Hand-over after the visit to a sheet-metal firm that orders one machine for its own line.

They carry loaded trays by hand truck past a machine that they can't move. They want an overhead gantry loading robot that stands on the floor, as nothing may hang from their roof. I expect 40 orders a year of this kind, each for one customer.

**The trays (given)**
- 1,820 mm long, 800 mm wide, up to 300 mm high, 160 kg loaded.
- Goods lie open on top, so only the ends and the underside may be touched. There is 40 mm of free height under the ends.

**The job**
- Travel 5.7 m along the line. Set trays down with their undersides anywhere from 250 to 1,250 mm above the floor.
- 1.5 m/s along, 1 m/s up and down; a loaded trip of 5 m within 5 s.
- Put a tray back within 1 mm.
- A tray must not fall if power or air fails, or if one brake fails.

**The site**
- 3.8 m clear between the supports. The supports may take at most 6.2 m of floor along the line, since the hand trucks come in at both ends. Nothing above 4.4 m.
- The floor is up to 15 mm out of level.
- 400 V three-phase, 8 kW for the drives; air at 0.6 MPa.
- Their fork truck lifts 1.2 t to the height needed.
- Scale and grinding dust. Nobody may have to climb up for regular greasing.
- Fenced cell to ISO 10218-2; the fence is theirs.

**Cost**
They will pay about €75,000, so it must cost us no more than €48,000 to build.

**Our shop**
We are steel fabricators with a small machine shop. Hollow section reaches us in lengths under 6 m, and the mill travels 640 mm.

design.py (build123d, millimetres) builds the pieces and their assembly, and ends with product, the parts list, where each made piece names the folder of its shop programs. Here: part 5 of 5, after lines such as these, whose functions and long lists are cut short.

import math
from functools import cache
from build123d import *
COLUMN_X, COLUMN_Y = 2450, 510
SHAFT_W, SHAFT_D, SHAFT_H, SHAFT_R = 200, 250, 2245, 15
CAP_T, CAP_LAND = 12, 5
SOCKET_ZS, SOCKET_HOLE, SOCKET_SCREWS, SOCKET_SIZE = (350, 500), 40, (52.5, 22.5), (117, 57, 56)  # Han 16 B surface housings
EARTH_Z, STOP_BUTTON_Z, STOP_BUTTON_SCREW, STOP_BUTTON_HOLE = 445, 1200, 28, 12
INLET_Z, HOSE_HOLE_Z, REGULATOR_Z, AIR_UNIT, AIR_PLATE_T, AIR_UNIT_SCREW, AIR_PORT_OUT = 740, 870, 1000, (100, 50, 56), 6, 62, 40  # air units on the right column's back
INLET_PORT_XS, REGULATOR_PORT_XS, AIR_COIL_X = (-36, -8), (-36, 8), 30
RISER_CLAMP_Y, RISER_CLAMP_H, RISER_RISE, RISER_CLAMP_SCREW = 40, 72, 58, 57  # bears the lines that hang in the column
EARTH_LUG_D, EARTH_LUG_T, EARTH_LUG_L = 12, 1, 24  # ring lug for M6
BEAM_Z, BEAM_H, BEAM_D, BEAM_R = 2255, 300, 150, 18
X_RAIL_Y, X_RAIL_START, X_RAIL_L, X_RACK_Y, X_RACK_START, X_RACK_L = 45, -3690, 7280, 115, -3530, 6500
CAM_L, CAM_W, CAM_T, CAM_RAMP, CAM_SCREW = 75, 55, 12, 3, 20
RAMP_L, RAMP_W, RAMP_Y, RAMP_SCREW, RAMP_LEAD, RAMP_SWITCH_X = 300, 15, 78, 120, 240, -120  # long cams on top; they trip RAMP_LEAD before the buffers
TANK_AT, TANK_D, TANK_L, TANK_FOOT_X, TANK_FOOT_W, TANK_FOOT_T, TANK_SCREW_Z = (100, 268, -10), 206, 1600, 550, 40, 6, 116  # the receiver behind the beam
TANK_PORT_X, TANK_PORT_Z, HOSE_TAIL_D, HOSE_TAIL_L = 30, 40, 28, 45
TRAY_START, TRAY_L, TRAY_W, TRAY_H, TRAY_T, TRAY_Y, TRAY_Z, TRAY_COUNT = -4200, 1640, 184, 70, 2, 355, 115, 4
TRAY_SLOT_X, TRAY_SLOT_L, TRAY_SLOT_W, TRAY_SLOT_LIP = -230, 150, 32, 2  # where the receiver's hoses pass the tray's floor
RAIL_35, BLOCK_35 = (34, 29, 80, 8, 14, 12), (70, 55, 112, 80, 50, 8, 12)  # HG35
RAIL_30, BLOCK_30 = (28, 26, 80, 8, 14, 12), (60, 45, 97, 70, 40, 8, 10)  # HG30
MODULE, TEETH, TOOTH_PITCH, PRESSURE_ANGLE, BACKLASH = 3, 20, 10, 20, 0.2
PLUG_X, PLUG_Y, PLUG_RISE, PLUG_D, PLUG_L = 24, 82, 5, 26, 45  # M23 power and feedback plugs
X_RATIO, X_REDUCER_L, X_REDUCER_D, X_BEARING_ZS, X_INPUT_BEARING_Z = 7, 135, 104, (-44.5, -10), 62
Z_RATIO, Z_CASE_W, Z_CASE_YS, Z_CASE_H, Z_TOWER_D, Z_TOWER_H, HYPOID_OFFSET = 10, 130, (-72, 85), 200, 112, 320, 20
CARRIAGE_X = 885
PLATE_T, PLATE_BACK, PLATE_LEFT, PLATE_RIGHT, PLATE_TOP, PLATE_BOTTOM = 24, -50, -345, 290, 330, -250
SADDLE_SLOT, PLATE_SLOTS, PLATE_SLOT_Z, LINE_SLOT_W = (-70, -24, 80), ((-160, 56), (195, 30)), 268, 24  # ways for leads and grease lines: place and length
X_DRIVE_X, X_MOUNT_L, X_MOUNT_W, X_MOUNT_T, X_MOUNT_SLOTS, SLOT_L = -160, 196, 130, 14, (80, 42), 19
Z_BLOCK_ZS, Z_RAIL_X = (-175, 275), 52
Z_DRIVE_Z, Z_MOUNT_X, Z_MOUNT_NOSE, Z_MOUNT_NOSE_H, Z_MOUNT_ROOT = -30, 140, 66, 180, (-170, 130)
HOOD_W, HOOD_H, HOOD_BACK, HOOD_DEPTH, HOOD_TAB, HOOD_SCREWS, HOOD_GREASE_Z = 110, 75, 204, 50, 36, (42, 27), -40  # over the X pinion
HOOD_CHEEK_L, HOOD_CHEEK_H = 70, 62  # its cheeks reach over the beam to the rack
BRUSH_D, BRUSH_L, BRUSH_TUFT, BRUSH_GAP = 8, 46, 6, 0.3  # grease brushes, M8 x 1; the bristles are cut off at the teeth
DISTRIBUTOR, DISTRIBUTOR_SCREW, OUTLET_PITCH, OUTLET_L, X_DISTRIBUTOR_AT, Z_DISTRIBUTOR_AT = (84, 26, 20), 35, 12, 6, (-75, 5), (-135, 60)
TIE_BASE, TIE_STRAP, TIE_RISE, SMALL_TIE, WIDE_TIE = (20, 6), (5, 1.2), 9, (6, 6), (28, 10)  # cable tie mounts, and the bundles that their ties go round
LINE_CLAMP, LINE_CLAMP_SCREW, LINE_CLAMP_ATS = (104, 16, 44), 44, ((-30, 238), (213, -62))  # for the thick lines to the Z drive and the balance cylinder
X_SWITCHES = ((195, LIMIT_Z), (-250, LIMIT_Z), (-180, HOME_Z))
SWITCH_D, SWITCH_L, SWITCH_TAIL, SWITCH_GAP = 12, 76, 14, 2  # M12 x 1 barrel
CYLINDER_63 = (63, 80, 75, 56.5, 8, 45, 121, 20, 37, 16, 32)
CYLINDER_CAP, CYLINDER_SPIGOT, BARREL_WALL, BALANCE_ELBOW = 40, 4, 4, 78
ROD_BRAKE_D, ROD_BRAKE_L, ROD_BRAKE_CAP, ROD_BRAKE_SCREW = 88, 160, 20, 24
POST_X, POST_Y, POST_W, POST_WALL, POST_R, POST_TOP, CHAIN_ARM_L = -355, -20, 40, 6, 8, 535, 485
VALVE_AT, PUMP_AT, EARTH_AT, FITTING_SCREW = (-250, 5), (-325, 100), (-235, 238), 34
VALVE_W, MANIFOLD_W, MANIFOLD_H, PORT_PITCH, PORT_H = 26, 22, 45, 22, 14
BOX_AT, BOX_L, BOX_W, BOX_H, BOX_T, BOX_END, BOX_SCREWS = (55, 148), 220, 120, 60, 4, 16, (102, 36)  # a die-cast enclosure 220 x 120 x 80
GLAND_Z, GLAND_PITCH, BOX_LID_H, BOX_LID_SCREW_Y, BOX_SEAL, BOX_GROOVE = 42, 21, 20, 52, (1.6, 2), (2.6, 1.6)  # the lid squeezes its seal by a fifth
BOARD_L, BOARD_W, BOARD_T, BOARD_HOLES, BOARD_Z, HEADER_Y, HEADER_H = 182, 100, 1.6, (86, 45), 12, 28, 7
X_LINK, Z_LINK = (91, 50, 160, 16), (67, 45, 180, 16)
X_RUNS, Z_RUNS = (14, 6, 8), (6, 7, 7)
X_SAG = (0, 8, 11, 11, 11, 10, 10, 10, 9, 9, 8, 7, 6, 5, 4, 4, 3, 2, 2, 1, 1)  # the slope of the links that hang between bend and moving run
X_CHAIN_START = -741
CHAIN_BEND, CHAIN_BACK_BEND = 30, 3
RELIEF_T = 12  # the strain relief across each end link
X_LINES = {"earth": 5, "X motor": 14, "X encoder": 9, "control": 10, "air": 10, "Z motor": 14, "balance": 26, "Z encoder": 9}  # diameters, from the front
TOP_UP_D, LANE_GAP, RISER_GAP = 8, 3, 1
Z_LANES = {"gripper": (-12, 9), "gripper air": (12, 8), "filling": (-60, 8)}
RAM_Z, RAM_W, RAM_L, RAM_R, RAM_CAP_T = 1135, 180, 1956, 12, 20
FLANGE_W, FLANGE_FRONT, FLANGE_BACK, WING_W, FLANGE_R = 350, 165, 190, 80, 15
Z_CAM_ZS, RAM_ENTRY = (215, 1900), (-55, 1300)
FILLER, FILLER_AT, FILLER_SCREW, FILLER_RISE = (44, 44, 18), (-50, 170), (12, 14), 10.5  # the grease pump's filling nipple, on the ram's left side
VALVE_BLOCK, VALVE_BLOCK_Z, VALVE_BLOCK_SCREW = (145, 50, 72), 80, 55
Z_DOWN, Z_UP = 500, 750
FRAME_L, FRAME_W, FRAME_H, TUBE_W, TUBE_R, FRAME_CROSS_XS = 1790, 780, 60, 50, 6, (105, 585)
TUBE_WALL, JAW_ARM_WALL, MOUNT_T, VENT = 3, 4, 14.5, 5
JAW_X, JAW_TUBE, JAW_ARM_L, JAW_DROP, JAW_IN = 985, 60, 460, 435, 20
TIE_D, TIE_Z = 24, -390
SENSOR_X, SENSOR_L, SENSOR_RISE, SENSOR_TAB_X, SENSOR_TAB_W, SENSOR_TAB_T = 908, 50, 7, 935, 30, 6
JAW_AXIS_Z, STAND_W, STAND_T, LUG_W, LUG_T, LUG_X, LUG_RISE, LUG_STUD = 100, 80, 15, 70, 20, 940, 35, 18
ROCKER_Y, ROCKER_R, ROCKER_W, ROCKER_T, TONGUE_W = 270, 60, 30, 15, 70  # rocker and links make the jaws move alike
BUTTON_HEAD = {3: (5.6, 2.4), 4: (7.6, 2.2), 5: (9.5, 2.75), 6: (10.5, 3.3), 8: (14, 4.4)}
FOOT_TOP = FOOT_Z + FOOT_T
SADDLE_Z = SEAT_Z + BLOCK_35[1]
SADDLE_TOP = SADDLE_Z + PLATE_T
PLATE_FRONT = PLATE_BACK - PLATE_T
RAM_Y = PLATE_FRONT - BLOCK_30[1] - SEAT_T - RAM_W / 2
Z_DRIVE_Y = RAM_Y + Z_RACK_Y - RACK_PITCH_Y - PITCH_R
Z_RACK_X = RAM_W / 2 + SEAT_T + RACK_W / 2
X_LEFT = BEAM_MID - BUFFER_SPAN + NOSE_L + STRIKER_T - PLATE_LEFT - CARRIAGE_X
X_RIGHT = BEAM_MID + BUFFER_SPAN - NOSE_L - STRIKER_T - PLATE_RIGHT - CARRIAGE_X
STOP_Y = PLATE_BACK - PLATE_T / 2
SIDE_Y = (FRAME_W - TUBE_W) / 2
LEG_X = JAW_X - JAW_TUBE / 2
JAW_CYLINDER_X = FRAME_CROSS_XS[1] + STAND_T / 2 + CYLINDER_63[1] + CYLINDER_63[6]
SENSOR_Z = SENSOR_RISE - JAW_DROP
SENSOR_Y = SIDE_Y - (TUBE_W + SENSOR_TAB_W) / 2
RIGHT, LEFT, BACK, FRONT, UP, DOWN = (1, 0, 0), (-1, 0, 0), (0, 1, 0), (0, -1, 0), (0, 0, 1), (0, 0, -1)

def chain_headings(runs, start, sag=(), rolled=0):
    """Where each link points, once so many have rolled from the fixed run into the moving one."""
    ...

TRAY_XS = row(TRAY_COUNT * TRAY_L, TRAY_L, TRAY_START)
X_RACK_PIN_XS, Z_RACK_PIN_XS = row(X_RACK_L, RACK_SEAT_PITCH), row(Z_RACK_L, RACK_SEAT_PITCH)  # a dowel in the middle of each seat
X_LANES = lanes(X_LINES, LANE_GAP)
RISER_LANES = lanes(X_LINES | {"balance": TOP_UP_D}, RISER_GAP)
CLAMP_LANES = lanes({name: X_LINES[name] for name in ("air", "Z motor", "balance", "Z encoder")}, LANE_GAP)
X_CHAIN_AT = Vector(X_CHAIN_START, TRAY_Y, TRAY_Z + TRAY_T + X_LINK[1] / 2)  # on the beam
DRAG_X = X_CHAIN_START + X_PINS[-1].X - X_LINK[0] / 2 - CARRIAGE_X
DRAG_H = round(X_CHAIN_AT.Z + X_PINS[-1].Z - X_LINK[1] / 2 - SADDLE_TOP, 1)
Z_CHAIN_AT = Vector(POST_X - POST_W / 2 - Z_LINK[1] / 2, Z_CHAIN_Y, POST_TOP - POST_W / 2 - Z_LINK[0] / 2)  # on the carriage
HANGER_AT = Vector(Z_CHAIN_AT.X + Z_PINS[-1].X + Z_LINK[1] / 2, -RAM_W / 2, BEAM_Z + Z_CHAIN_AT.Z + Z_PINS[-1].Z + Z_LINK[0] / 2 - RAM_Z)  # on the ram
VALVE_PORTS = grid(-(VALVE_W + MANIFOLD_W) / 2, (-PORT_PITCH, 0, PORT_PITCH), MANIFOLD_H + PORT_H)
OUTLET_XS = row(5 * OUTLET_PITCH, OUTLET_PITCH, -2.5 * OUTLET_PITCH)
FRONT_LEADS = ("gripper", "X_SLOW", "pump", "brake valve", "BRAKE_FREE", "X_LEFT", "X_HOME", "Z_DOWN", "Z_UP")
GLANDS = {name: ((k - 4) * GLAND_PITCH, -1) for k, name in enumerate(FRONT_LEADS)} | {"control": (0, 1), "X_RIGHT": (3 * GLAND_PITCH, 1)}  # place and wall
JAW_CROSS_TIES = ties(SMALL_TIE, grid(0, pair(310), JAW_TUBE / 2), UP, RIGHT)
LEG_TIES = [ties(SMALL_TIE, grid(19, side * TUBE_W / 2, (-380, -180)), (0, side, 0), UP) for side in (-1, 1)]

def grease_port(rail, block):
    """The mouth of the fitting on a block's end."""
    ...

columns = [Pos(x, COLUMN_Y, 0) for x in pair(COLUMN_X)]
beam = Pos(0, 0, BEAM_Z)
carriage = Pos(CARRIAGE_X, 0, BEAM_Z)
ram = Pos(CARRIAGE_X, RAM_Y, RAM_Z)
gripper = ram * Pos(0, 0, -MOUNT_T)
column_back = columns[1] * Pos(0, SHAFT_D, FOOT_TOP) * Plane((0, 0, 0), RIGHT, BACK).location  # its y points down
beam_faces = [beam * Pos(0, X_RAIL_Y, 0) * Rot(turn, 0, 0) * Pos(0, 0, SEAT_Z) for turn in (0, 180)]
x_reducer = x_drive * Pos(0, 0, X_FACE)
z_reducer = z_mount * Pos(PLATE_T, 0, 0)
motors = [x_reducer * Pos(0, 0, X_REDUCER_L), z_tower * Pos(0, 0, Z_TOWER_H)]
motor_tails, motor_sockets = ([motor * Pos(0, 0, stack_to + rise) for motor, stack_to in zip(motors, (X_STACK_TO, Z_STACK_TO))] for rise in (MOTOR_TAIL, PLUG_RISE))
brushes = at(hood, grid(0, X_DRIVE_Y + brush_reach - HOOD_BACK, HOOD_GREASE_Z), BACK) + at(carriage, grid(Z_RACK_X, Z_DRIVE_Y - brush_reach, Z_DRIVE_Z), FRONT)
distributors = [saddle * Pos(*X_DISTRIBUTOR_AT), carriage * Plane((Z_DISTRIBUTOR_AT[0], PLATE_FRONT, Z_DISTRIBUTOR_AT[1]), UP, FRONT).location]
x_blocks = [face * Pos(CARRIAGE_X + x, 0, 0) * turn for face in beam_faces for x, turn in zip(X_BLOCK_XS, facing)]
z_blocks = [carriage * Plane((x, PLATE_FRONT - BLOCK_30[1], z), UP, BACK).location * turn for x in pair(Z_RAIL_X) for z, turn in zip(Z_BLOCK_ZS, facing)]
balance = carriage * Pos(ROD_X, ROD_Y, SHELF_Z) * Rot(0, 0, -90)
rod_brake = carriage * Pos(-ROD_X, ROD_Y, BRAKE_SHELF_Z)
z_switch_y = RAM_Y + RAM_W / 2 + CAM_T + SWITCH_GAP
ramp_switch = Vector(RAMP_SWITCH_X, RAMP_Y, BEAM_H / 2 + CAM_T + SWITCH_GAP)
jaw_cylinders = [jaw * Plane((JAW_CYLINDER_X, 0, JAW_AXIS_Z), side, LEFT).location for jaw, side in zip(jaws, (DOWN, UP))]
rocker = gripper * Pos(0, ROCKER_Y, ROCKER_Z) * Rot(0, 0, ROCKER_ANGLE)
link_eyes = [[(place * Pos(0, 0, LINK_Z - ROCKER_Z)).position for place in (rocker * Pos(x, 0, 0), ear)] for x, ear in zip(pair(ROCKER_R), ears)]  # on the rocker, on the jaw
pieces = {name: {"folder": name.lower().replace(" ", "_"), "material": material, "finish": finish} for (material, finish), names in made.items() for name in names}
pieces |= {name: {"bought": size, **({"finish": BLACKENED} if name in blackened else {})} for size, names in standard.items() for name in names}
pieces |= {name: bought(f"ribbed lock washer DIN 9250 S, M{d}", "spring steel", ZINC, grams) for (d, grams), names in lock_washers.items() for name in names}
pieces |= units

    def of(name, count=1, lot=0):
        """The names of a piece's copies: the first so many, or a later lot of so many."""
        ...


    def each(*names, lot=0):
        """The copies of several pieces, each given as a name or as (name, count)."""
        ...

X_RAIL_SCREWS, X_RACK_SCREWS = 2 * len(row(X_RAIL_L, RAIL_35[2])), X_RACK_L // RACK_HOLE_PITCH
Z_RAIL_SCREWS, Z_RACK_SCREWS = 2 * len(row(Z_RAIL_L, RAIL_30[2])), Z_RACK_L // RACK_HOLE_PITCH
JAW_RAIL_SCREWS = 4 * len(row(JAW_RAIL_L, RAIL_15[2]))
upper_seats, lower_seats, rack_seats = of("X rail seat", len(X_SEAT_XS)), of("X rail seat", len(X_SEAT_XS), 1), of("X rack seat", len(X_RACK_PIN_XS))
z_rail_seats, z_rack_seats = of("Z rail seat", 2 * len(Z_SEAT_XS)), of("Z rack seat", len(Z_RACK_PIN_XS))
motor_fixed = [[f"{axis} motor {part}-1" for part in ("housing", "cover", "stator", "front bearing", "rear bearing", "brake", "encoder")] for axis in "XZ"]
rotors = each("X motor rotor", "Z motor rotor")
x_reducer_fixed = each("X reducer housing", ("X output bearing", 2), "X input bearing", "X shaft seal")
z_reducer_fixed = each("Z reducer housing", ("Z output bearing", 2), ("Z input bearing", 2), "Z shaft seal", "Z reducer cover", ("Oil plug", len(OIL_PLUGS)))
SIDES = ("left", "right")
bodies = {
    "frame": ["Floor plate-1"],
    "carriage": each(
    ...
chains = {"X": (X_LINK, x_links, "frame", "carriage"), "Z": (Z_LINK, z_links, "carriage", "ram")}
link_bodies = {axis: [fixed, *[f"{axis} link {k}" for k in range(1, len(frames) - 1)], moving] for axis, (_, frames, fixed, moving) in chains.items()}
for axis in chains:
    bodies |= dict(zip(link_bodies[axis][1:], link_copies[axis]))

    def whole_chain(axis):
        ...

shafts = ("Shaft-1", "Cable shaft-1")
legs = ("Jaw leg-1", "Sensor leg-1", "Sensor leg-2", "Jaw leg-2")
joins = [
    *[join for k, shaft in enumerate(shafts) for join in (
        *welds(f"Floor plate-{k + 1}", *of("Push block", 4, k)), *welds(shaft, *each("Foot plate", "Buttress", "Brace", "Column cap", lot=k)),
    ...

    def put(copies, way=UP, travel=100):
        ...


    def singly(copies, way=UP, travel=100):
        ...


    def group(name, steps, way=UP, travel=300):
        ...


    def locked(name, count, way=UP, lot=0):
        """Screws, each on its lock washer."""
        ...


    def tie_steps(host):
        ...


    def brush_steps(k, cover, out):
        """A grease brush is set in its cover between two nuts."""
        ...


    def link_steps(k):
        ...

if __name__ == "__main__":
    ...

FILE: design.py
    def column_steps(k):
        one = {name: f"{name}-{k + 1}" for name in ("Floor plate", "Foot plate", "Buttress", "Buttress lid", "Brace", "Head plate", "Column cap")}
        return [
            *group(f"floor {k + 1}", [put(one["Floor plate"]), put(of("Push block", 4, k))]),
            put(of("Anchor washer", 4, k)), put(of("Anchor", 4, k)), put(of("Levelling pad", 4, k)), put(of("Stud", 4, k)),
            *group(f"column {k + 1}", [
                put(one["Foot plate"]), put(shafts[k]), put(one["Buttress"], FRONT), put(one["Buttress lid"], FRONT), put(one["Brace"], FRONT), put(one["Column cap"]), put(one["Head plate"], FRONT),
                put(of("Jack nut", 4, k)), put(of("Jack screw", 4, k), UP, 120)]),
            put(of("Push nut", 2, 2 * k), LEFT), put(of("Push screw", 2, 2 * k), LEFT), put(of("Push nut", 2, 2 * k + 1), RIGHT), put(of("Push screw", 2, 2 * k + 1), RIGHT),
            put(of("Stud washer", 4, k), UP, 120), put(of("Stud nut", 4, k), UP, 120),
        ]

    def drive_steps(k, reducer, out):
        """A reducer goes on its mount from the side opposite its output, then takes its pinion and its motor."""
        inward = tuple(-v for v in out)
        return [
            put(("X drive mount-1", "Z drive mount-1")[k]), put(reducer, inward, 120), put(of("Reducer screw", 4, k), out), put(f"Pinion spacer-{k + 1}", out), put(f"Key-{k + 1}", (RIGHT, UP)[k], 20),
            put(f"Pinion-{k + 1}", out), put(f"End washer-{k + 1}", out), *locked("Pinion", 1, out, k),
            put([*motor_fixed[k], rotors[k]]), put(of("Motor screw", 4, k), UP, 400), put(f"Clamp screw-{k + 1}", FRONT), put(of("Motor plug", 2, k), DOWN, 40),
        ]

    def jaw_steps(k):
        out, inward = ((LEFT, RIGHT), (RIGHT, LEFT))[k]
        near, far = ((BACK, FRONT), (FRONT, BACK))[k]
        return [
            *group(f"jaw cylinder {k + 1}", [put(each("Jaw cylinder", "Jaw rod", lot=k)), put(f"Jaw rod nut-{k + 1}", out), put(f"Jaw joint-{k + 1}", out)], out, 100),
            put(of("Stand screw", 4, k), inward), put([f"Jaw block-{4 * k + n}" for n in (1, 3)], out, 400), put([f"Jaw block-{4 * k + n}" for n in (2, 4)], out, 200),
            *group(f"jaw {k + 1}", [
                put(legs[2 * k]), put(f"Jaw cross-{k + 1}", far), put(f"Tie rod-{k + 1}", far), put(legs[2 * k + 1], far), put(f"Jaw lug-{k + 1}"), put(of("Jaw arm", 2, k), inward), put(of("Jaw arm cap", 2, k), inward),
                put(of("Block pad", 2, k), DOWN), put(f"Link ear-{k + 1}", inward), put(of("Hook", 2, k), DOWN), put(f"Sensor tab-{k + 1}", BACK),
                put(of("Jaw pad", 2, k), inward), put(of("Pad sleeve", 4, k)), put(of("Pad washer", 4, k)), put(of("Pad screw", 4, k)),
                put(f"Part sensor-{k + 1}", out), put(f"Sensor nut-{2 * k + 1}", inward), put(f"Sensor nut-{2 * k + 2}", out), *tie_steps(f"jaw {k + 1}")], out, 500),
            put(of("Jaw block screw", 16, k)),
        ]

    order = [
        *column_steps(0), *column_steps(1),

        put(each("Power socket", "Signal socket", "Air inlet", "Regulator", "Hose grommet", "Stop button", "Earth lug"), BACK), put(each(("Socket screw", 8), ("Air unit screw", 4), ("Button screw", 2)), BACK),
        *locked("Earth", 1, BACK), put(each("Cap grommet", "Riser clamp")), put(of("Riser screw", 2)),
        *group("beam", [
            put("Long beam tube-1"), put("Diaphragm-1", LEFT), put("Diaphragm-2", RIGHT), put("Short beam tube-1", RIGHT), put("Diaphragm-3", RIGHT), put(of("Beam pad", 2), BACK),
            put(upper_seats + rack_seats), put(lower_seats, DOWN)], FRONT),
        put(of("Head washer", 16), BACK), put(of("Head bolt", 16), BACK),
        put("End cap-1", LEFT), *locked("End cap", 4, LEFT), put("End cap-2", RIGHT), *locked("End cap", 4, RIGHT, 1),
        *singly(each("X rail", "Short X rail")), put(of("X rail screw", X_RAIL_SCREWS // 2)), *singly(each("X rail", "Short X rail", lot=1), DOWN), put(of("X rail screw", X_RAIL_SCREWS // 2, 1), DOWN),
        put("X rack-1"), put(of("X rack screw", X_RACK_SCREWS)), put(of("X rack dowel", len(X_RACK_PIN_XS))),
        put(of("Switch cam", 3), FRONT), put(of("Cam screw", 6), FRONT), put(of("Limit ramp", 2)), put(of("Ramp screw", 4)),
        put(of("Tray arm", 2 * TRAY_COUNT), BACK), *locked("Tray arm", 4 * TRAY_COUNT, BACK), *singly(of("Tray", TRAY_COUNT)), put(of("Tray screw", 4 * TRAY_COUNT)), put(of("Tray nut", 4 * TRAY_COUNT), DOWN),
        put(of("Tray grommet", 2)), put(of("Glide bar", 2)), *locked("Glide bar", 8, DOWN),
        put(["X block-2", "X block-4"], RIGHT, 2700), put(["X block-1", "X block-3"], LEFT, 4650),
        *group("saddle", [put("Saddle-1"), put(each("Saddle dowel", "Saddle diamond pin"), FRONT), put(of("Block pin", 2), DOWN), put("Switch-6"), put("Switch nut-6", DOWN), *tie_steps("saddle")]), put(of("X block screw", 8)),
        *group("carrier", [put("Lower carrier-1"), *tie_steps("carrier")], DOWN), put(of("X block screw", 8, 1), DOWN),
        *group("slide", [
            *group("ram", [
                put("Tool flange-1"), put("Ram tube-1"), put("Ram cap-1"), put(z_rail_seats, BACK), put(z_rack_seats, RIGHT),
                put(of("Z rail", 2), BACK), put(of("Z rail screw", Z_RAIL_SCREWS), BACK), put("Z rack-1", RIGHT), put(of("Z rack screw", Z_RACK_SCREWS), RIGHT), put(of("Z rack dowel", len(Z_RACK_PIN_XS)), RIGHT),
                put(of("Switch cam", 5)[3:], BACK), put(of("Cam screw", 10)[6:], BACK), put("Stop post-1"), put("Stop post screw-1"),
                put(each("Chain hanger", "Valve block", "Ram grommet"), FRONT), put(each(("Hanger screw", 2), ("Valve block screw", 2)), FRONT),
                put("Filling nipple-1", LEFT), put(of("Nipple screw", 2), LEFT), *tie_steps("ram")]),
            *group("plate", [
                put("Carriage plate-1"), put(of("Block pin", 2, 1), FRONT), put(of("Z block", 4), FRONT), put(of("Z block washer", 16), BACK), put(of("Z block screw", 16), BACK),
                put("Buffer seat-1"), put("Z buffer-1"), put("Buffer seat-2", DOWN), put("Z buffer-2", DOWN),
                put("Striker-1", LEFT), *locked("Striker", 2, LEFT), put("Striker-2", RIGHT), *locked("Striker", 2, RIGHT, 1),
                put("Distributor-2", FRONT), put(of("Distributor screw", 2, 1), FRONT), *tie_steps("plate"),
                put(of("Switch", 3), FRONT), put(of("Switch nut", 3), FRONT), put(of("Switch", 5)[3:], BACK), put(of("Switch nut", 5)[3:], BACK),
                put("Brake shelf-1", FRONT), put(of("Brake shelf screw", 2), BACK)], UP, 1200),
            put("Ram stop-1"), put(of("Ram stop screw", 2)),
            *group("Z drive", [*drive_steps(1, z_reducer_fixed + each("Z output shaft", "Hypoid shaft"), LEFT), put(of("Mount dowel", 2), BACK), put("Mesh shim-1", BACK), *tie_steps("Z drive")], FRONT),
            put(of("Z mount screw", 4), BACK)], FRONT, 600),
        put(of("Plate screw", 8), FRONT, 450), *group("guard", brush_steps(1, "Pinion guard-1", FRONT), FRONT), *locked("Guard", 2, FRONT),
        put(of("Buffer block", 2), FRONT), put(of("Buffer screw", 8), FRONT, 150), put("X buffer-1", RIGHT), put("X buffer-2", LEFT),
        {"group": "X drive", "steps": drive_steps(0, x_reducer_fixed + each("X output shaft", ("Planet", 3), "Sun shaft"), DOWN)},
        {"put": ["@X drive"], "path": [[0, 7, 0], [0, 0, 200]]},
        put(of("Mount washer", 4)), put(of("X mount screw", 4)), put("Mesh block-1"), put(of("Mesh block screw", 2)), put("Mesh nut-1", BACK), put("Mesh screw-1", BACK),
        {"group": "hood", "steps": brush_steps(0, "Pinion hood-1", BACK)},
        {"put": ["@hood"], "path": [[0, HOOD_CHEEK_L - HOOD_DEPTH, 0], [0, 0, -400]]}, *locked("Hood", 2, DOWN), put("Air tank-1", DOWN, 300), *locked("Tank", 4, BACK),
        *group("shelf", [put("Shelf back-1"), put("Cylinder shelf-1", FRONT), put(of("Shelf rib", 2), DOWN)], RIGHT), put(of("Shelf screw", 4), FRONT),
        put("Balance joint-1"), put("Balance nut-1"), put(each("Balance cylinder", "Balance rod"), UP, 1000), put(of("Balance screw", 4), DOWN), put(of("Cylinder cap screw", 4)),
        put(each("Rod brake", "Rod brake cap")), put(of("Brake cap screw", 4)), put(of("Rod brake screw", 4), DOWN), put("Brake joint-1"), put("Brake rod-1", UP, 1300),
        *group("box", [
            put("Junction box-1"), put(of("Small gland", len(FRONT_LEADS) - 1) + ["Large gland-1"], FRONT), put([f"Small gland-{len(FRONT_LEADS)}", "Large gland-2"], BACK)]),
        put(of("Box screw", 4)), put("IO board-1"), put(of("Board screw", 4)), put(each("Box seal", "Box lid")), put(of("Lid screw", 4)),
        put(each("Brake valve", "Grease pump", "Distributor", ("Clamp post", 2))), put(each(("Brake valve screw", 2), ("Distributor screw", 2)), UP, 150), put(of("Line clamp", 2)), put(of("Line clamp screw", 4)),
        *group("chain arm", [put("Post foot-1"), put("Chain post-1"), put("Chain arm-1", FRONT), put("Chain gusset-1", LEFT), put("Chain arm cap-1", FRONT), *tie_steps("chain arm")]), put(of("Post screw", 3)),
        put("Drag bracket-1"), *locked("Drag", 2), put("Earth lug-2"), *locked("Earth", 1, lot=1),
        *group("gripper", [
            put("Frame side-1"), put(of("Frame cross", 4), BACK), put(of("Frame end", 2)), put("Frame side-2", BACK), put(each("Gripper mount", ("Jaw rail seat", 4), ("Stand foot", 2))), put(of("Cylinder stand", 2)),
            put(of("Flange dowel", 2)), put(of("Jaw rail", 4)), put(of("Jaw rail screw", JAW_RAIL_SCREWS)), *tie_steps("gripper"), *jaw_steps(0), *jaw_steps(1),
            *group("rocker", [put("Rocker-1"), put("Rocker bush-1", DOWN)]), put("Rocker pin-1"), *link_steps(0), *link_steps(1)], DOWN),
        put(of("Flange washer", 8)), put(of("Flange screw", 8)),
        put(whole_chain("X")), put(of("Chain anchor screw", 2)), put(of("Chain anchor nut", 2), DOWN), put(of("X chain screw", 2)),
        put(whole_chain("Z")), put(of("Chain arm screw", 2), LEFT), put(of("Z chain screw", 2), LEFT, 60),
    ]

    def where(frame, *point):
        return tuple((frame * Pos(*point)).position) if point else tuple(frame.position)

    # ---- Cables and hoses. The controller and both servo drivers stand in a cabinet of their own, which plugs into the right column.
    # Rails:  400 V from the two servo drivers, which limit and fuse it: 7.5 A rated and 23 A peak to X, 12 A and 24 A to Z. Power socket (40 A a pole), one 4G2.5 + 2 x 1 cable and M23 plug (30 A) to each motor.
    #         24 V 4 A from the cabinet's brake outputs: the pairs in the motor cables, 1.1 A to each motor brake.
    #         24 V 3 A from the cabinet's supply, for switches and sensors: signal socket, control cable 25 x 0.34, IO board (fuse 2 A).
    #         Switched 24 V 2 A, through two contacts of the cabinet's safety relay: the dump valve at the column and, through the control cable and the IO board, the jaw valve and the grease pump.
    #         24 V 0.1 A to the brake valve, on a pair of its own: the safety relay opens both cores, and the IO board only passes them on.
    #         Earth: a core to each motor, and 6 mm2 from the power socket to a lug on the column and to one on the saddle.
    #         Air at 0.6 MPa: filter, lockable shut-off valve and dump valve at the column; hose 10 x 8 to the manifold, and from there to the gripper's valve block and, through the brake valve, to the rod brake.
    # Encoders: each has its own feedback cable from the signal socket to its driver's input.
    # IO board: inputs for the two X limits, the X ramps, X home, the two Z limits and the rod brake's switch, and a transistor output for the grease pump;
    #         through the gripper cable, outputs for the jaw valve's two coils and inputs for the four piston switches and the two part sensors.
    # Stop button: two channels to the safety relay. It brakes both drivers, then opens their safe-torque-off inputs, the motor brakes' 24 V, the brake valve's pair and the switched 24 V. So all three
    #         brakes close and the dump valve vents the supply. Without current the jaws don't move: the check valves keep a grip shut until it is bled by hand. Z starts only when the rod brake reports free.
    # X overrun: a ramp trips its switch 240 before the buffer. From 1500 mm/s with full load the axis needs 60 for 40 ms of delay and 146 to brake. Past a ramp's edge it may only creep; the front cams are the last limits.
    # Counterbalance: the balance cylinder's rod side is open to the receiver through a hose of 19 bore, a closed system of 58 l. As the ram sinks it pushes 5.7 l into the receiver: 0.52 MPa and 2.4 kN at the top,
    #         0.61 MPa and 2.8 kN at the bottom, against 2.7 kN of ram and gripper; at 1000 mm/s the hose loses 0.02 MPa. The regulator only makes up leaks, through a check valve. Its switch stops the robot
    #         under 0.4 MPa, and its lockable valve bleeds the receiver once the ram is on its lower buffer.
    # Grease: each of the pump's outlets feeds a distributor, which meters it to the four blocks and the pinion's brush of one axis. The jaws' blocks have nipples. A hose from a nipple on the ram fills the pump.

    def lay(body, frame, *corners):
        return {"body": body, "corners": [Vector(where(frame, *corner)) for corner in corners]}

    def in_chain(axis, lane):
        frames = chains[axis][1]
        side = Vector(0, lane, 0)
        return {"points": [[link_bodies[axis][k], tuple(frames[k].position + side), tuple(frames[k].x_axis.direction)] for k in range(len(frames))]}

    def cable(d, finish, *stretches):
        """Straight between its corners, which are rounded to three and a half diameters where the legs allow."""
        through = []
        for stretch in stretches:
            if "points" in stretch:
                through += stretch["points"]
                continue
            corners = stretch["corners"]
            for k, (a, b) in enumerate(zip(corners, corners[1:])):
                after_bend, before_bend = k > 0, k < len(corners) - 2
                way, back = (b - a).normalized(), min(3.5 * d, (0.49 if after_bend and before_bend else 0.9) * (b - a).length)
                through += [[stretch["body"], tuple(point), tuple(way)] for point in (a + way * back * after_bend, b - way * back * before_bend)]
        return {"d": d, "finish": finish, "through": through}

    def on_ties(d):
        """How far from its face a line lies in a wide tie."""
        return TIE_BASE[1] + d / 2 + 0.5

    def on_carriage(frame, *point):
        return tuple(Vector(where(frame, *point)) - carriage.position)

    def up_column(name, d, start, *before):
        """From behind the right column's back wall to start inside it, up it, through the riser clamp and into the tray; in the beam's coordinates."""
        x, y, over = -RISER_LANES[name][0], TRAY_Y - COLUMN_Y + X_LANES[name][0], FOOT_TOP + SHAFT_H + CAP_T + RISER_RISE
        corners = [*before, start, (x, start[1], start[2] + 300), (x, SHAFT_D / 2, 0.7 * SHAFT_H), (x, SHAFT_D / 2, over), (x, y, over), (-200, y, over), (-400, y, BEAM_Z + in_tray(d))]
        return [tuple(Vector(where(columns[1], *corner)) - beam.position) for corner in corners]

    def in_tray(d):
        return TRAY_Z + TRAY_T + BUTTON_HEAD[6][1] + d / 2

    def from_socket(name, x, y, z):
        return up_column(name, X_LINES[name], (x, y, z), (x, SHAFT_D, z)) + into_chain(name)

    def into_chain(name):
        y, d = TRAY_Y + X_LANES[name][0], X_LINES[name]
        return [(X_CHAIN_START + 250, y, in_tray(d)), (X_CHAIN_START + 80, y, X_CHAIN_AT.Z)]

    def to_carriage(name, finish, first, turn, *corners):
        """From the first corners, through the X chain, and out of it as far as turn."""
        y, d = TRAY_Y + X_LANES[name][0], X_LINES[name]
        return cable(d, finish, lay("frame", beam, *first, (X_CHAIN_START + 10, y, X_CHAIN_AT.Z)), in_chain("X", X_LANES[name][0]),
                     lay("carriage", carriage, (DRAG_X + X_LINK[0] / 2 + RELIEF_T, y, towed), (turn, y, towed), *corners))

    def through_clamps(name, both=True):
        """The turn, and the corners from there through the rear line clamp, over the junction box and into the front one."""
        rear, front = (x + CLAMP_LANES[name][0] for x, _ in LINE_CLAMP_ATS)
        slant = 0.65 * CLAMP_LANES[name][0]
        return -195, (rear, TRAY_Y + X_LANES[name][0], clamped), *[(rear, 130 + slant, clamped), (front, 35 + slant, clamped)] * both

    def to_gripper(name, finish, *corners):
        """Along the chain arm, through the Z chain and down inside the ram to the valve block."""
        lane, d = Z_LANES[name]
        x, y, z = Z_CHAIN_AT + Vector(0, lane, 0)
        beside, level, fall = POST_X + POST_W / 2 + on_ties(d), POST_TOP - POST_W / 2 - lane / 2, HANGER_AT.X - Z_LINK[1] / 2
        entry, front = RAM_ENTRY[0] + lane / 2, -RAM_W / 2
        return cable(d, finish,
                     lay("carriage", carriage, *corners, (beside, STOP_Y - lane / 2, 400), (beside, STOP_Y - lane / 2, level), (beside, y + 60, level), (beside, y, z - 60), (x, y, z - 60), (x, y, z - RELIEF_T / 2)),
                     in_chain("Z", lane),
                     lay("ram", ram, (fall, y - RAM_Y, HANGER_AT.Z - Z_LINK[0] / 2 - RELIEF_T), (fall, y - RAM_Y, RAM_ENTRY[1] + 60), (entry, front - 60, RAM_ENTRY[1]), (entry, -30, RAM_ENTRY[1]),
                         (lane / 2, -30, VALVE_BLOCK_Z + 200), (lane / 2, -30, VALVE_BLOCK_Z), (lane / 2, front, VALVE_BLOCK_Z)))

    def to_filler():
        """From the pump over the chain arm, through the Z chain and down the ram's left side to the filling nipple."""
        lane, d = Z_LANES["filling"]
        x, y, z = Z_CHAIN_AT + Vector(0, lane, 0)
        top, beside, fall, down = POST_TOP + on_ties(d), POST_X + 50, HANGER_AT.X - Z_LINK[1] / 2, -RAM_W / 2 - FILLER_RISE
        return cable(d, BLACK_PUR,
                     lay("carriage", carriage, (PUMP_AT[0], PUMP_AT[1] - 35, 285), (PUMP_AT[0], 32, 285), (POST_X, 32, top), (POST_X, y + 96, top), (beside, y, top), (beside, y, z - 60), (x, y, z - 60),
                         (x, y, z - RELIEF_T / 2)),
                     in_chain("Z", lane),
                     lay("ram", ram, (fall, y - RAM_Y, HANGER_AT.Z - Z_LINK[0] / 2 - RELIEF_T), (fall, y - RAM_Y, 1450), (down, y - RAM_Y, 1390), (down, FILLER_AT[0], 1300),
                         (down, FILLER_AT[0], FILLER_AT[1] + FILLER[0] / 2 + PORT_H)))

    def out_of_box(name, y):
        """The first corners: from a header on the IO board, out through the gland beside it as far as y."""
        x, side, z = BOX_AT[0] + GLANDS[name][0], GLANDS[name][1], SADDLE_TOP + GLAND_Z
        header = BOX_AT[1] + side * HEADER_Y
        return (x, header, SADDLE_TOP + BOARD_Z + BOARD_T + HEADER_H), (x, header - 6 * side, z), (x, y, z)

    def lead(name, *corners):
        """From a front gland down into its lane on the saddle, and on to the left."""
        first = out_of_box(name, lead_y[name])
        return cable(LEAD_D, BLACK_PUR, lay("carriage", carriage, *first, (first[-1][0] - 30, lead_y[name], laid), *corners))

    def through_plate(x, y):
        """From this lane on the saddle through a slot in the carriage plate, to its front."""
        return (x, y, laid), (x, PLATE_BACK + 22, PLATE_SLOT_Z), (x, ahead, PLATE_SLOT_Z)

    def under_plug(k, side, z):
        """The last corners before a motor's plug."""
        x, y, mouth = on_carriage(motor_sockets[k], side * PLUG_X, PLUG_Y, -PLUG_L)
        return (x, y, z), (x, y, mouth + 10)

    def over_port(k, rise):
        """The first corners of a hose that leaves the brake valve's manifold."""
        x, y, z = Vector(*VALVE_AT, SADDLE_TOP) + VALVE_PORTS[k]
        return (x, y, z), (x, y, rise)

    def to_x_switch(k, lane):
        """The last corners, down the carriage plate to a limit or home switch."""
        (x, z), tail = X_SWITCHES[k], -CAM_T - SWITCH_GAP - SWITCH_L - SWITCH_TAIL
        return (lane, ahead, -5), (x, tail - 22, z + 25), (x, tail - 22, z), (x, tail, z)

    def grease(axis, k, *corners):
        """From an outlet of the X or the Z distributor."""
        return cable(LEAD_D, WHITE_PA, lay("carriage", carriage, on_carriage(distributors[axis], OUTLET_XS[k], -DISTRIBUTOR[1] / 2 - OUTLET_L, TIE_RISE), *corners))

    def down_slot(k, z):
        return [(X_DISTRIBUTOR_AT[0] + OUTLET_XS[k], SADDLE_SLOT[1] - 5, level) for level in (laid, z)]

    def along_frame(side, k, *corners):
        """From the valve block over the inner cross tube, the front of the frame and the outer cross tube."""
        lane, z, (inner, outer) = (k - 1.5) * 6.5, MOUNT_T + VALVE_BLOCK_Z + (k - 1.5) * 14, FRAME_CROSS_XS
        y, low = -RAM_W / 2 - VALVE_BLOCK[1] / 2, on_ties(6)
        first = [(VALVE_BLOCK[0] / 2, y, z), (inner - lane, y, z), (inner - lane, -FLANGE_FRONT - 5, z - 20), (inner - lane, -215, low), (inner - lane, -SIDE_Y - lane, low),
                 (455 + lane / 3, -SIDE_Y - lane, low), (outer + lane, -295 - lane / 2, low), (outer + lane, -215, low)]
        return lay("ram", gripper, *[(side * x, y, z) for x, y, z in (*first, *corners)])

    def at_column(*corners):
        """Corners as (x, how far behind the right column, height on its shaft)."""
        return [(x, SHAFT_D + out, FOOT_TOP + z) for x, out, z in corners]

    BLACK_PUR, GREY_PUR, BLUE_PU, GREEN_PVC, WHITE_PA, LEAD_D = "black rubber", "#b9bcc2 plastic", "#8fb0dc plastic", "#5d9a35 plastic", "white plastic", 4
    towed, clamped = SADDLE_TOP + DRAG_H + X_LINK[1] / 2, PLATE_TOP + LINE_CLAMP[2] / 2
    laid, slung, ahead, behind = SADDLE_TOP + TIE_RISE, SADDLE_Z - TIE_RISE, PLATE_FRONT - TIE_RISE, PLATE_BACK + TIE_RISE  # on and under the saddle, before and behind the plate
    lead_y = {name: 53.5 - 4.5 * k for k, name in enumerate(FRONT_LEADS)}
    power_z, signal_z = (FOOT_TOP + z for z in SOCKET_ZS)
    inlet_top, regulator_foot = INLET_Z + AIR_UNIT[1] / 2 + PORT_H, REGULATOR_Z - AIR_UNIT[1] / 2 - PORT_H
    supply = at_column((INLET_PORT_XS[1], AIR_PORT_OUT, inlet_top), (INLET_PORT_XS[1], AIR_PORT_OUT, HOSE_HOLE_Z - 3), (INLET_PORT_XS[1], -160, HOSE_HOLE_Z - 3))
    top_up = at_column((REGULATOR_PORT_XS[1], AIR_PORT_OUT, regulator_foot), (REGULATOR_PORT_XS[1], AIR_PORT_OUT, HOSE_HOLE_Z + 5), (REGULATOR_PORT_XS[1], -90, HOSE_HOLE_Z + 5))
    hose_y, hose_slot, top_up_slot = TRAY_Y + X_LANES["balance"][0], TRAY_XS[2] + TRAY_SLOT_X, TRAY_XS[3] + TRAY_SLOT_X
    tank_out, tank_in = (TANK_AT[0] + TANK_PORT_X - HOSE_TAIL_L, hose_y, TANK_AT[2] + TANK_PORT_Z), (TANK_AT[0] + TANK_L / 2 + PORT_H, *TANK_AT[1:])
    balance_port = on_carriage(balance, 0, -BALANCE_ELBOW, CYLINDER_CAP / 2 + HOSE_TAIL_L)
    brake_switch, brake_port = (on_carriage(rod_brake, ROD_BRAKE_D / 2 + 10, 0, ROD_BRAKE_L - z) for z in (60, 30))
    x_ports, z_ports = ([on_carriage(block, *grease_port(*size)) for block in blocks] for blocks, size in ((x_blocks, (RAIL_35, BLOCK_35)), (z_blocks, (RAIL_30, BLOCK_30))))
    feeds = [on_carriage(block, -DISTRIBUTOR[0] / 2 - OUTLET_L, 0, TIE_RISE) for block in distributors]
    brush_ends = [on_carriage(brush, 0, 0, BRUSH_L - 8) for brush in brushes]
    z_switch_tail, z_outlets = z_switch_y + SWITCH_L + SWITCH_TAIL / 2, [Z_DISTRIBUTOR_AT[1] + x for x in OUTLET_XS]
    pinion_x, mount_x, mount_top = X_DISTRIBUTOR_AT[0] + OUTLET_XS[1], Z_MOUNT_X + PLATE_T / 2, Z_DRIVE_Z + Z_MOUNT_NOSE_H / 2 + TIE_RISE
    cables = [
        to_carriage("earth", GREEN_PVC, from_socket("earth", 8, 150, power_z + 12), EARTH_AT[0], *[(EARTH_AT[0], EARTH_AT[1] + EARTH_LUG_L + y, SADDLE_TOP + 3) for y in (30, 0)]),
        to_carriage("X motor", BLACK_PUR, from_socket("X motor", 8, 120, power_z), X_DRIVE_X - PLUG_X - 30, *under_plug(0, -1, towed + 45)),
        to_carriage("X encoder", BLACK_PUR, from_socket("X encoder", 11, 185, signal_z), X_DRIVE_X + PLUG_X, *under_plug(0, 1, towed + 10)),
        to_carriage("control", GREY_PUR, from_socket("control", 0, 185, signal_z), -130, (-70, TRAY_Y + X_LANES["control"][0], SADDLE_TOP + GLAND_Z), *out_of_box("control", TRAY_Y + X_LANES["control"][0])[::-1]),
        to_carriage("air", BLUE_PU, up_column("air", X_LINES["air"], supply[-1], *supply[:-1]) + into_chain("air"), *through_clamps("air", False), (through_clamps("air")[1][0], 50, clamped), *over_port(2, clamped + 10)[::-1]),
        to_carriage("Z motor", BLACK_PUR, from_socket("Z motor", -8, 120, power_z), *through_clamps("Z motor"), (through_clamps("Z motor")[-1][0], -125, clamped), *under_plug(1, -1, clamped)),
        to_carriage("Z encoder", BLACK_PUR, from_socket("Z encoder", -11, 185, signal_z), *through_clamps("Z encoder"), (through_clamps("Z encoder")[-1][0], under_plug(1, 1, 0)[0][1], clamped), *under_plug(1, 1, clamped + 80)),
        to_carriage("balance", BLACK_PUR, [tank_out, (hose_slot + 323, *tank_out[1:]), (hose_slot - 95, hose_y, X_CHAIN_AT.Z)], *through_clamps("balance"), (*balance_port[:2], clamped), balance_port),
        cable(TOP_UP_D, BLUE_PU, lay("frame", beam, *up_column("balance", TOP_UP_D, top_up[-1], *top_up[:-1]), (top_up_slot + 20, hose_y, in_tray(TOP_UP_D)), (top_up_slot - 110, hose_y, 60),
                                     (tank_in[0] + 120, *tank_in[1:]), tank_in)),  # tops up the receiver
        cable(TOP_UP_D, BLUE_PU, lay("frame", columns[1], *at_column(*[(INLET_PORT_XS[0], AIR_PORT_OUT, z) for z in (inlet_top, regulator_foot)]))),  # feeds the regulator
        *[cable(LEAD_D, BLACK_PUR, lay("frame", columns[1], *at_column((x, AIR_PORT_OUT, z), (x, AIR_PORT_OUT, (z + HOSE_HOLE_Z) / 2), (lane, 22, HOSE_HOLE_Z + rise), (lane, -25, HOSE_HOLE_Z + rise),
                                                                       (lane, -25, SOCKET_ZS[1] - 13), (lane, 0, SOCKET_ZS[1] - 13))))
          for x, z, lane, rise in ((AIR_COIL_X, inlet_top + PORT_H, 6, -9), (AIR_COIL_X + 4, regulator_foot - PORT_H, 0, 11))],  # dump valve and pressure switch
        cable(5, GREEN_PVC, lay("frame", column_back, (0, EARTH_LUG_L - EARTH_Z, 3), (0, -SOCKET_ZS[0] - SOCKET_SIZE[1] / 2, 3))),  # the column's earth
        cable(6, GREY_PUR, lay("frame", columns[1], *at_column((0, 0, STOP_BUTTON_Z), (0, -45, STOP_BUTTON_Z), (0, -45, SOCKET_ZS[1] + 12), (0, 0, SOCKET_ZS[1] + 12)))),  # stop button
        to_gripper("gripper", GREY_PUR, *out_of_box("gripper", 25), (-40, STOP_Y, PLATE_TOP + on_ties(9) + 12), (-85, STOP_Y, PLATE_TOP + on_ties(9)), (-315, STOP_Y, PLATE_TOP + on_ties(9))),
        to_gripper("gripper air", BLUE_PU, *over_port(1, 370)),
        to_filler(),
        cable(6, BLUE_PU, lay("carriage", carriage, *over_port(0, 335), (-181, VALVE_AT[1] - PORT_PITCH, 335), (-181, VALVE_AT[1] - PORT_PITCH, PLATE_SLOT_Z), (-181, ahead, PLATE_SLOT_Z), (-181, ahead, 150),
                              (-205, *brake_port[1:]), brake_port)),  # rod brake release
        lead("X_SLOW", (-95, lead_y["X_SLOW"], laid), (RAMP_SWITCH_X, RAMP_Y - 25, 280), (RAMP_SWITCH_X, RAMP_Y, 280), (RAMP_SWITCH_X, RAMP_Y, ramp_switch.Z + SWITCH_L + SWITCH_TAIL)),
        lead("pump", (-125, lead_y["pump"], laid), (-175, 68, laid), (-255, 68, laid), (-272, PUMP_AT[1], 275), (PUMP_AT[0] + 35, PUMP_AT[1], 275)),
        lead("brake valve", (-135, lead_y["brake valve"], laid), (-175, 50, laid), (-232, 50, laid), (VALVE_AT[0], 45, 320), (VALVE_AT[0], VALVE_AT[1] + 12, 320)),
        lead("BRAKE_FREE", *through_plate(-175, lead_y["BRAKE_FREE"]), (-175, ahead, 130), (-205, *brake_switch[1:]), brake_switch),
        lead("X_LEFT", *through_plate(-170, lead_y["X_LEFT"]), *to_x_switch(1, -170)),
        lead("X_HOME", *through_plate(-165, lead_y["X_HOME"]), *to_x_switch(2, -165)),
        lead("Z_DOWN", (-15, lead_y["Z_DOWN"], laid), (-15, SADDLE_SLOT[1] + 4, laid), (-42, SADDLE_SLOT[1], laid + 4), (-42, SADDLE_SLOT[1], slung - 10), (-42, behind, 150), (-42, behind, Z_BLOCK_ZS[0] + 55),
             (0, z_switch_tail, Z_BLOCK_ZS[0] + 35), (0, z_switch_tail, Z_BLOCK_ZS[0])),
        cable(LEAD_D, BLACK_PUR, lay("carriage", carriage, *out_of_box("Z_UP", z_switch_tail), (60, z_switch_tail, Z_BLOCK_ZS[1]), (0, z_switch_tail, Z_BLOCK_ZS[1]))),
        cable(LEAD_D, BLACK_PUR, lay("carriage", carriage, *out_of_box("X_RIGHT", 250), (PLATE_SLOTS[1][0], 235, 265), (PLATE_SLOTS[1][0], 170, laid), *through_plate(PLATE_SLOTS[1][0], -14), *to_x_switch(0, PLATE_SLOTS[1][0]))),
        cable(LEAD_D, WHITE_PA, lay("carriage", carriage, (PUMP_AT[0] + 25, PUMP_AT[1] - 25, laid), (-282, 62, laid), (-180, 62, laid), (-145, 50, laid + 8), (-145, feeds[0][1], laid), feeds[0])),
        cable(LEAD_D, WHITE_PA, lay("carriage", carriage, (PUMP_AT[0] + 15, PUMP_AT[1] - 32, laid), (-300, 56, laid), (-185, 56, laid), (-160, 40, laid + 8), *through_plate(-160, -5)[1:],
                                    (-160, ahead, -15), (feeds[1][0], ahead, -15), feeds[1])),
        grease(0, 0, *down_slot(0, slung), (X_DISTRIBUTOR_AT[0] + OUTLET_XS[0], *x_ports[0][1:]), x_ports[0]),
        grease(0, 1, *down_slot(1, slung), (pinion_x, 256, slung), (brush_ends[0][0], 256, brush_ends[0][2]), brush_ends[0]),
        grease(0, 2, *down_slot(2, slung), (X_DISTRIBUTOR_AT[0], X_RAIL_Y, slung), (45, X_RAIL_Y, slung), (65, *x_ports[1][1:]), x_ports[1]),
        *[grease(0, k, *down_slot(k, slung - 10), (x, behind, 150), (x, behind, -slung), (x, X_RAIL_Y, -slung), (port[0] - 40 * way, X_RAIL_Y, -slung), (port[0] - 20 * way, *port[1:]), port)
          for k, x, way, port in ((3, -57, -1, x_ports[2]), (4, -50, 1, x_ports[3]))],
        *[grease(1, k, (port[0], ahead, z_outlets[k]), port) for k, port in zip((0, 4, 1, 3), z_ports)],
        grease(1, 2, (122, ahead, z_outlets[2]), (122, -100, 135), (mount_x, -125, 125), (mount_x, Z_DRIVE_Y + Z_MOUNT_NOSE, mount_top), (mount_x, Z_DRIVE_Y - 95, mount_top),
               (Z_RACK_X, Z_DRIVE_Y - 100, Z_DRIVE_Z + 40), (Z_RACK_X, Z_DRIVE_Y - 100, Z_DRIVE_Z), brush_ends[1]),
    ]
    for side, jaw in ((-1, "left jaw"), (1, "right jaw")):
        front, rear, port_y = JAW_CYLINDER_X - CYLINDER_CAP / 2, FRAME_CROSS_XS[1] + STAND_T / 2 + CYLINDER_CAP / 2, -CYLINDER_63[2] / 2 - 14
        cross_y, over, leg_x, leg_y = JAW_CROSS_TIES[0][1].Y, JAW_TUBE + TIE_RISE, LEG_X + LEG_TIES[0][0][1].X, TUBE_W / 2 + TIE_RISE - SIDE_Y
        sensor_tail = SENSOR_X + SENSOR_L + SWITCH_TAIL
        cables += [
            cable(6, BLACK_PUR, along_frame(side, 0, (rear - 20, -130, JAW_AXIS_Z - 20), (rear, -90, JAW_AXIS_Z), (rear, port_y, JAW_AXIS_Z))),  # opens the jaw
            cable(4, GREY_PUR, along_frame(side, 1, (600, -120, 20), (680, -50, 40), (680, 0, 40), (680, 0, JAW_AXIS_Z - CYLINDER_63[0] / 2 - BARREL_WALL))),  # piston switches
            cable(6, BLACK_PUR, along_frame(side, 2, (front - 75, -150, JAW_AXIS_Z - 30), (front, -100, JAW_AXIS_Z), (front, port_y, JAW_AXIS_Z))),  # closes it
            cable(4, BLACK_PUR, along_frame(side, 3, (660, -175, 30), (740, -200, 70)),  # part sensor, with a loop for the jaw's stroke
                  lay(jaw, gripper, *[(side * x, y, z) for x, y, z in (
                      (LEG_X - 110, cross_y + 10, over + 20), (LEG_X - 45, cross_y, over), (JAW_X + 8, cross_y, over), (JAW_X + 8, cross_y, -15), (leg_x, leg_y, -60), (leg_x, leg_y, TIE_Z + 30),
                      (sensor_tail + 22, -SENSOR_Y, TIE_Z), (sensor_tail + 22, -SENSOR_Y, SENSOR_Z), (sensor_tail, -SENSOR_Y, SENSOR_Z))])),
        ]

    # ---- Motion

    def kinks(axis, rolled=0):
        """The angle at each of a chain's hinges. Its axis travels two pitches for each link that rolls."""
        headings = chain_headings(X_RUNS, 180, X_SAG, rolled) if axis == "X" else chain_headings(Z_RUNS, 90, (), -rolled)
        return {link_bodies[axis][k]: headings[k] - headings[k - 1] for k in range(1, len(headings) - 1)}

    def chain_hinges(axis):
        link, frames = chains[axis][:2]
        return [{"name": name, "type": "hinge", "on": link_bodies[axis][k], "moves": name, "at": where(frames[k], link[0] / 2, 0, 0), "axis": FRONT, "limp": True,
                 "range": [-CHAIN_BEND - kink, (CHAIN_BACK_BEND if k else 0) - kink]} for k, (name, kink) in enumerate(kinks(axis).items())]

    def travel(axis, start, end):
        pitch, way, drawn, steps = chains[axis][0][0], 1 if end > start else -1, kinks(axis), []
        for rolled in range(start + way, end + way, way):
            bend = [name for name, kink in kinks(axis, rolled).items() if kink < -CHAIN_BEND / 2]
            hinges = {name: kink - drawn[name] for name, kink in kinks(axis, rolled).items() if name not in (bend[1], bend[-2])}
            steps.append({"move": {axis: 2 * pitch * rolled, **hinges}, "seconds": 2 * pitch / SPEED[axis], "steady": True})
        return steps

    def grip(to):
        return {"move": {"left jaw": to}, "seconds": 0.5}

    SPEED = {"X": 1500, "Z": 1000}
    TURN = 360 / (TEETH * TOOTH_PITCH)  # degrees of a pinion for each mm
    JAW_OUT = CYLINDER_63[1] - JAW_IN
    product = {
        "name": "Single-beam gantry loading robot",
        "yearly": 40,
        "pieces": pieces,
        "bodies": bodies,
        "joins": joins,

        "joints": [
            {"name": "X", "type": "slide", "on": "frame", "moves": "carriage", "at": where(beam_faces[0], CARRIAGE_X, 0, RAIL_35[1] / 2), "axis": RIGHT, "range": [X_LEFT, X_RIGHT]},
            {"name": "Z", "type": "slide", "on": "carriage", "moves": "ram", "at": where(carriage, 0, PLATE_FRONT - BLOCK_30[1] + RAIL_30[1] / 2, 0), "axis": UP, "range": [-Z_DOWN, Z_UP]},
            {"name": "left jaw", "type": "slide", "on": "ram", "moves": "left jaw", "at": where(jaw_cylinders[0]), "axis": LEFT, "range": [-JAW_IN, JAW_OUT]},
            {"name": "right jaw", "type": "slide", "on": "ram", "moves": "right jaw", "at": where(jaw_cylinders[1]), "axis": RIGHT, "range": [-JAW_IN, JAW_OUT]},
            {"name": "rocker", "type": "hinge", "on": "ram", "moves": "rocker", "at": where(rocker, 0, 0, ROCKER_T / 2), "axis": UP},
            *[{"name": f"{side} link", "type": "hinge", "on": "rocker", "moves": f"{side} link", "at": tuple(inner), "axis": UP} for side, (inner, _) in zip(SIDES, link_eyes)],
            {"name": "X pinion", "type": "hinge", "on": "carriage", "moves": "X pinion", "at": where(x_reducer), "axis": UP},
            {"name": "Z pinion", "type": "hinge", "on": "carriage", "moves": "Z pinion", "at": where(z_reducer), "axis": RIGHT},
            {"name": "X rotor", "type": "hinge", "on": "carriage", "moves": "X rotor", "at": where(motors[0]), "axis": UP},
            {"name": "Z rotor", "type": "hinge", "on": "carriage", "moves": "Z rotor", "at": where(motors[1]), "axis": UP},
            *chain_hinges("X"), *chain_hinges("Z"),
        ],
        "loops": [
            *[{"between": [f"{side} link", f"{side} jaw"], "at": tuple(outer), "axis": UP, "type": "ball"} for side, (_, outer) in zip(SIDES, link_eyes)],
            *[{"between": link_bodies[axis][-2:], "at": where(frames[-1], -link[0] / 2, 0, 0), "axis": FRONT} for axis, (link, frames, _, _) in chains.items()],
        ],
        "couples": [
            {"follows": "X pinion", "drive": "X", "ratio": -TURN, "between": ["Pinion-1", "X rack-1"]},
            {"follows": "Z pinion", "drive": "Z", "ratio": TURN, "between": ["Pinion-2", "Z rack-1"]},
            {"follows": "X rotor", "drive": "X pinion", "ratio": X_RATIO, "between": ["Sun shaft-1", "Planet-1"], "unit": True},
            {"follows": "Z rotor", "drive": "Z pinion", "ratio": Z_RATIO, "between": ["Hypoid shaft-1", "Z output shaft-1"], "unit": True},
        ],
        "stops": [  # the buffers are touched here; the X ramps trip 240 earlier, and the last limits 30 to 65
            {"joint": "X", "at": X_LEFT, "between": ["Striker-1", "X buffer-1"]},
            {"joint": "X", "at": X_RIGHT, "between": ["Striker-2", "X buffer-2"]},
            {"joint": "Z", "at": -Z_DOWN, "between": ["Ram stop-1", "Z buffer-1"]},
            {"joint": "Z", "at": Z_UP, "between": ["Stop post-1", "Z buffer-2"]},
            *[{"joint": jaw, "at": end, "between": each("Jaw rod", "Jaw cylinder", lot=k)} for k, jaw in enumerate(("left jaw", "right jaw")) for end in (-JAW_IN, JAW_OUT)],
        ],
        # Rated: the motor's torque through its reducer at 94 % on the pinion's radius. Peak: three times that on X, the reducer's limit on Z. Jaws: two rod sides at 0.5 and 0.6 MPa.
        # The counterbalance adds 2.4 to 2.8 kN to Z, and the rod brake 10 kN to its brake; neither is a drive
        # The linked jaws are one axis, and one valve works both its cylinders. Together they hold the work against a push along X with 2800 N at least; a stop on the X brake asks 1570.
        "drives": [
            {"joint": "X", "by": ["X motor stator-1", rotors[0]], "rated": 1950, "peak": 5850, "speed": SPEED["X"], "brake": True},
            {"joint": "Z", "by": ["Z motor stator-1", rotors[1]], "rated": 4650, "peak": 9400, "speed": SPEED["Z"], "brake": True},
            {"joint": "left jaw", "by": ["Jaw cylinder-1", "Jaw rod-1"], "rated": 2 * 1400, "peak": 2 * 1680, "speed": 150},
        ],
        "tools": [{"on": "Gripper mount-1", "at": where(gripper, 0, 0, -JAW_DROP), "payload_kg": 160}],  # about 260 kg at the flange, with the gripper
        "carries": [{"on": of("Hook", 4), "newtons": 1570}],
        "cables": cables,
        "order": order,
        "stands": False,  # it is anchored, and works behind the cell's fence, whose gates are in the stop circuit
        "mounted": each(("Floor plate", 2), ("Anchor", 8)),
        "show": [grip(JAW_OUT), *travel("X", 0, -7), *travel("Z", 0, -3), grip(-JAW_IN), *travel("Z", -3, 3), *travel("X", -7, 11), *travel("Z", 3, -2), grip(JAW_OUT)],
        "spec": {"grams": 2950000, "volts": 400, "watts": 8000},
    }
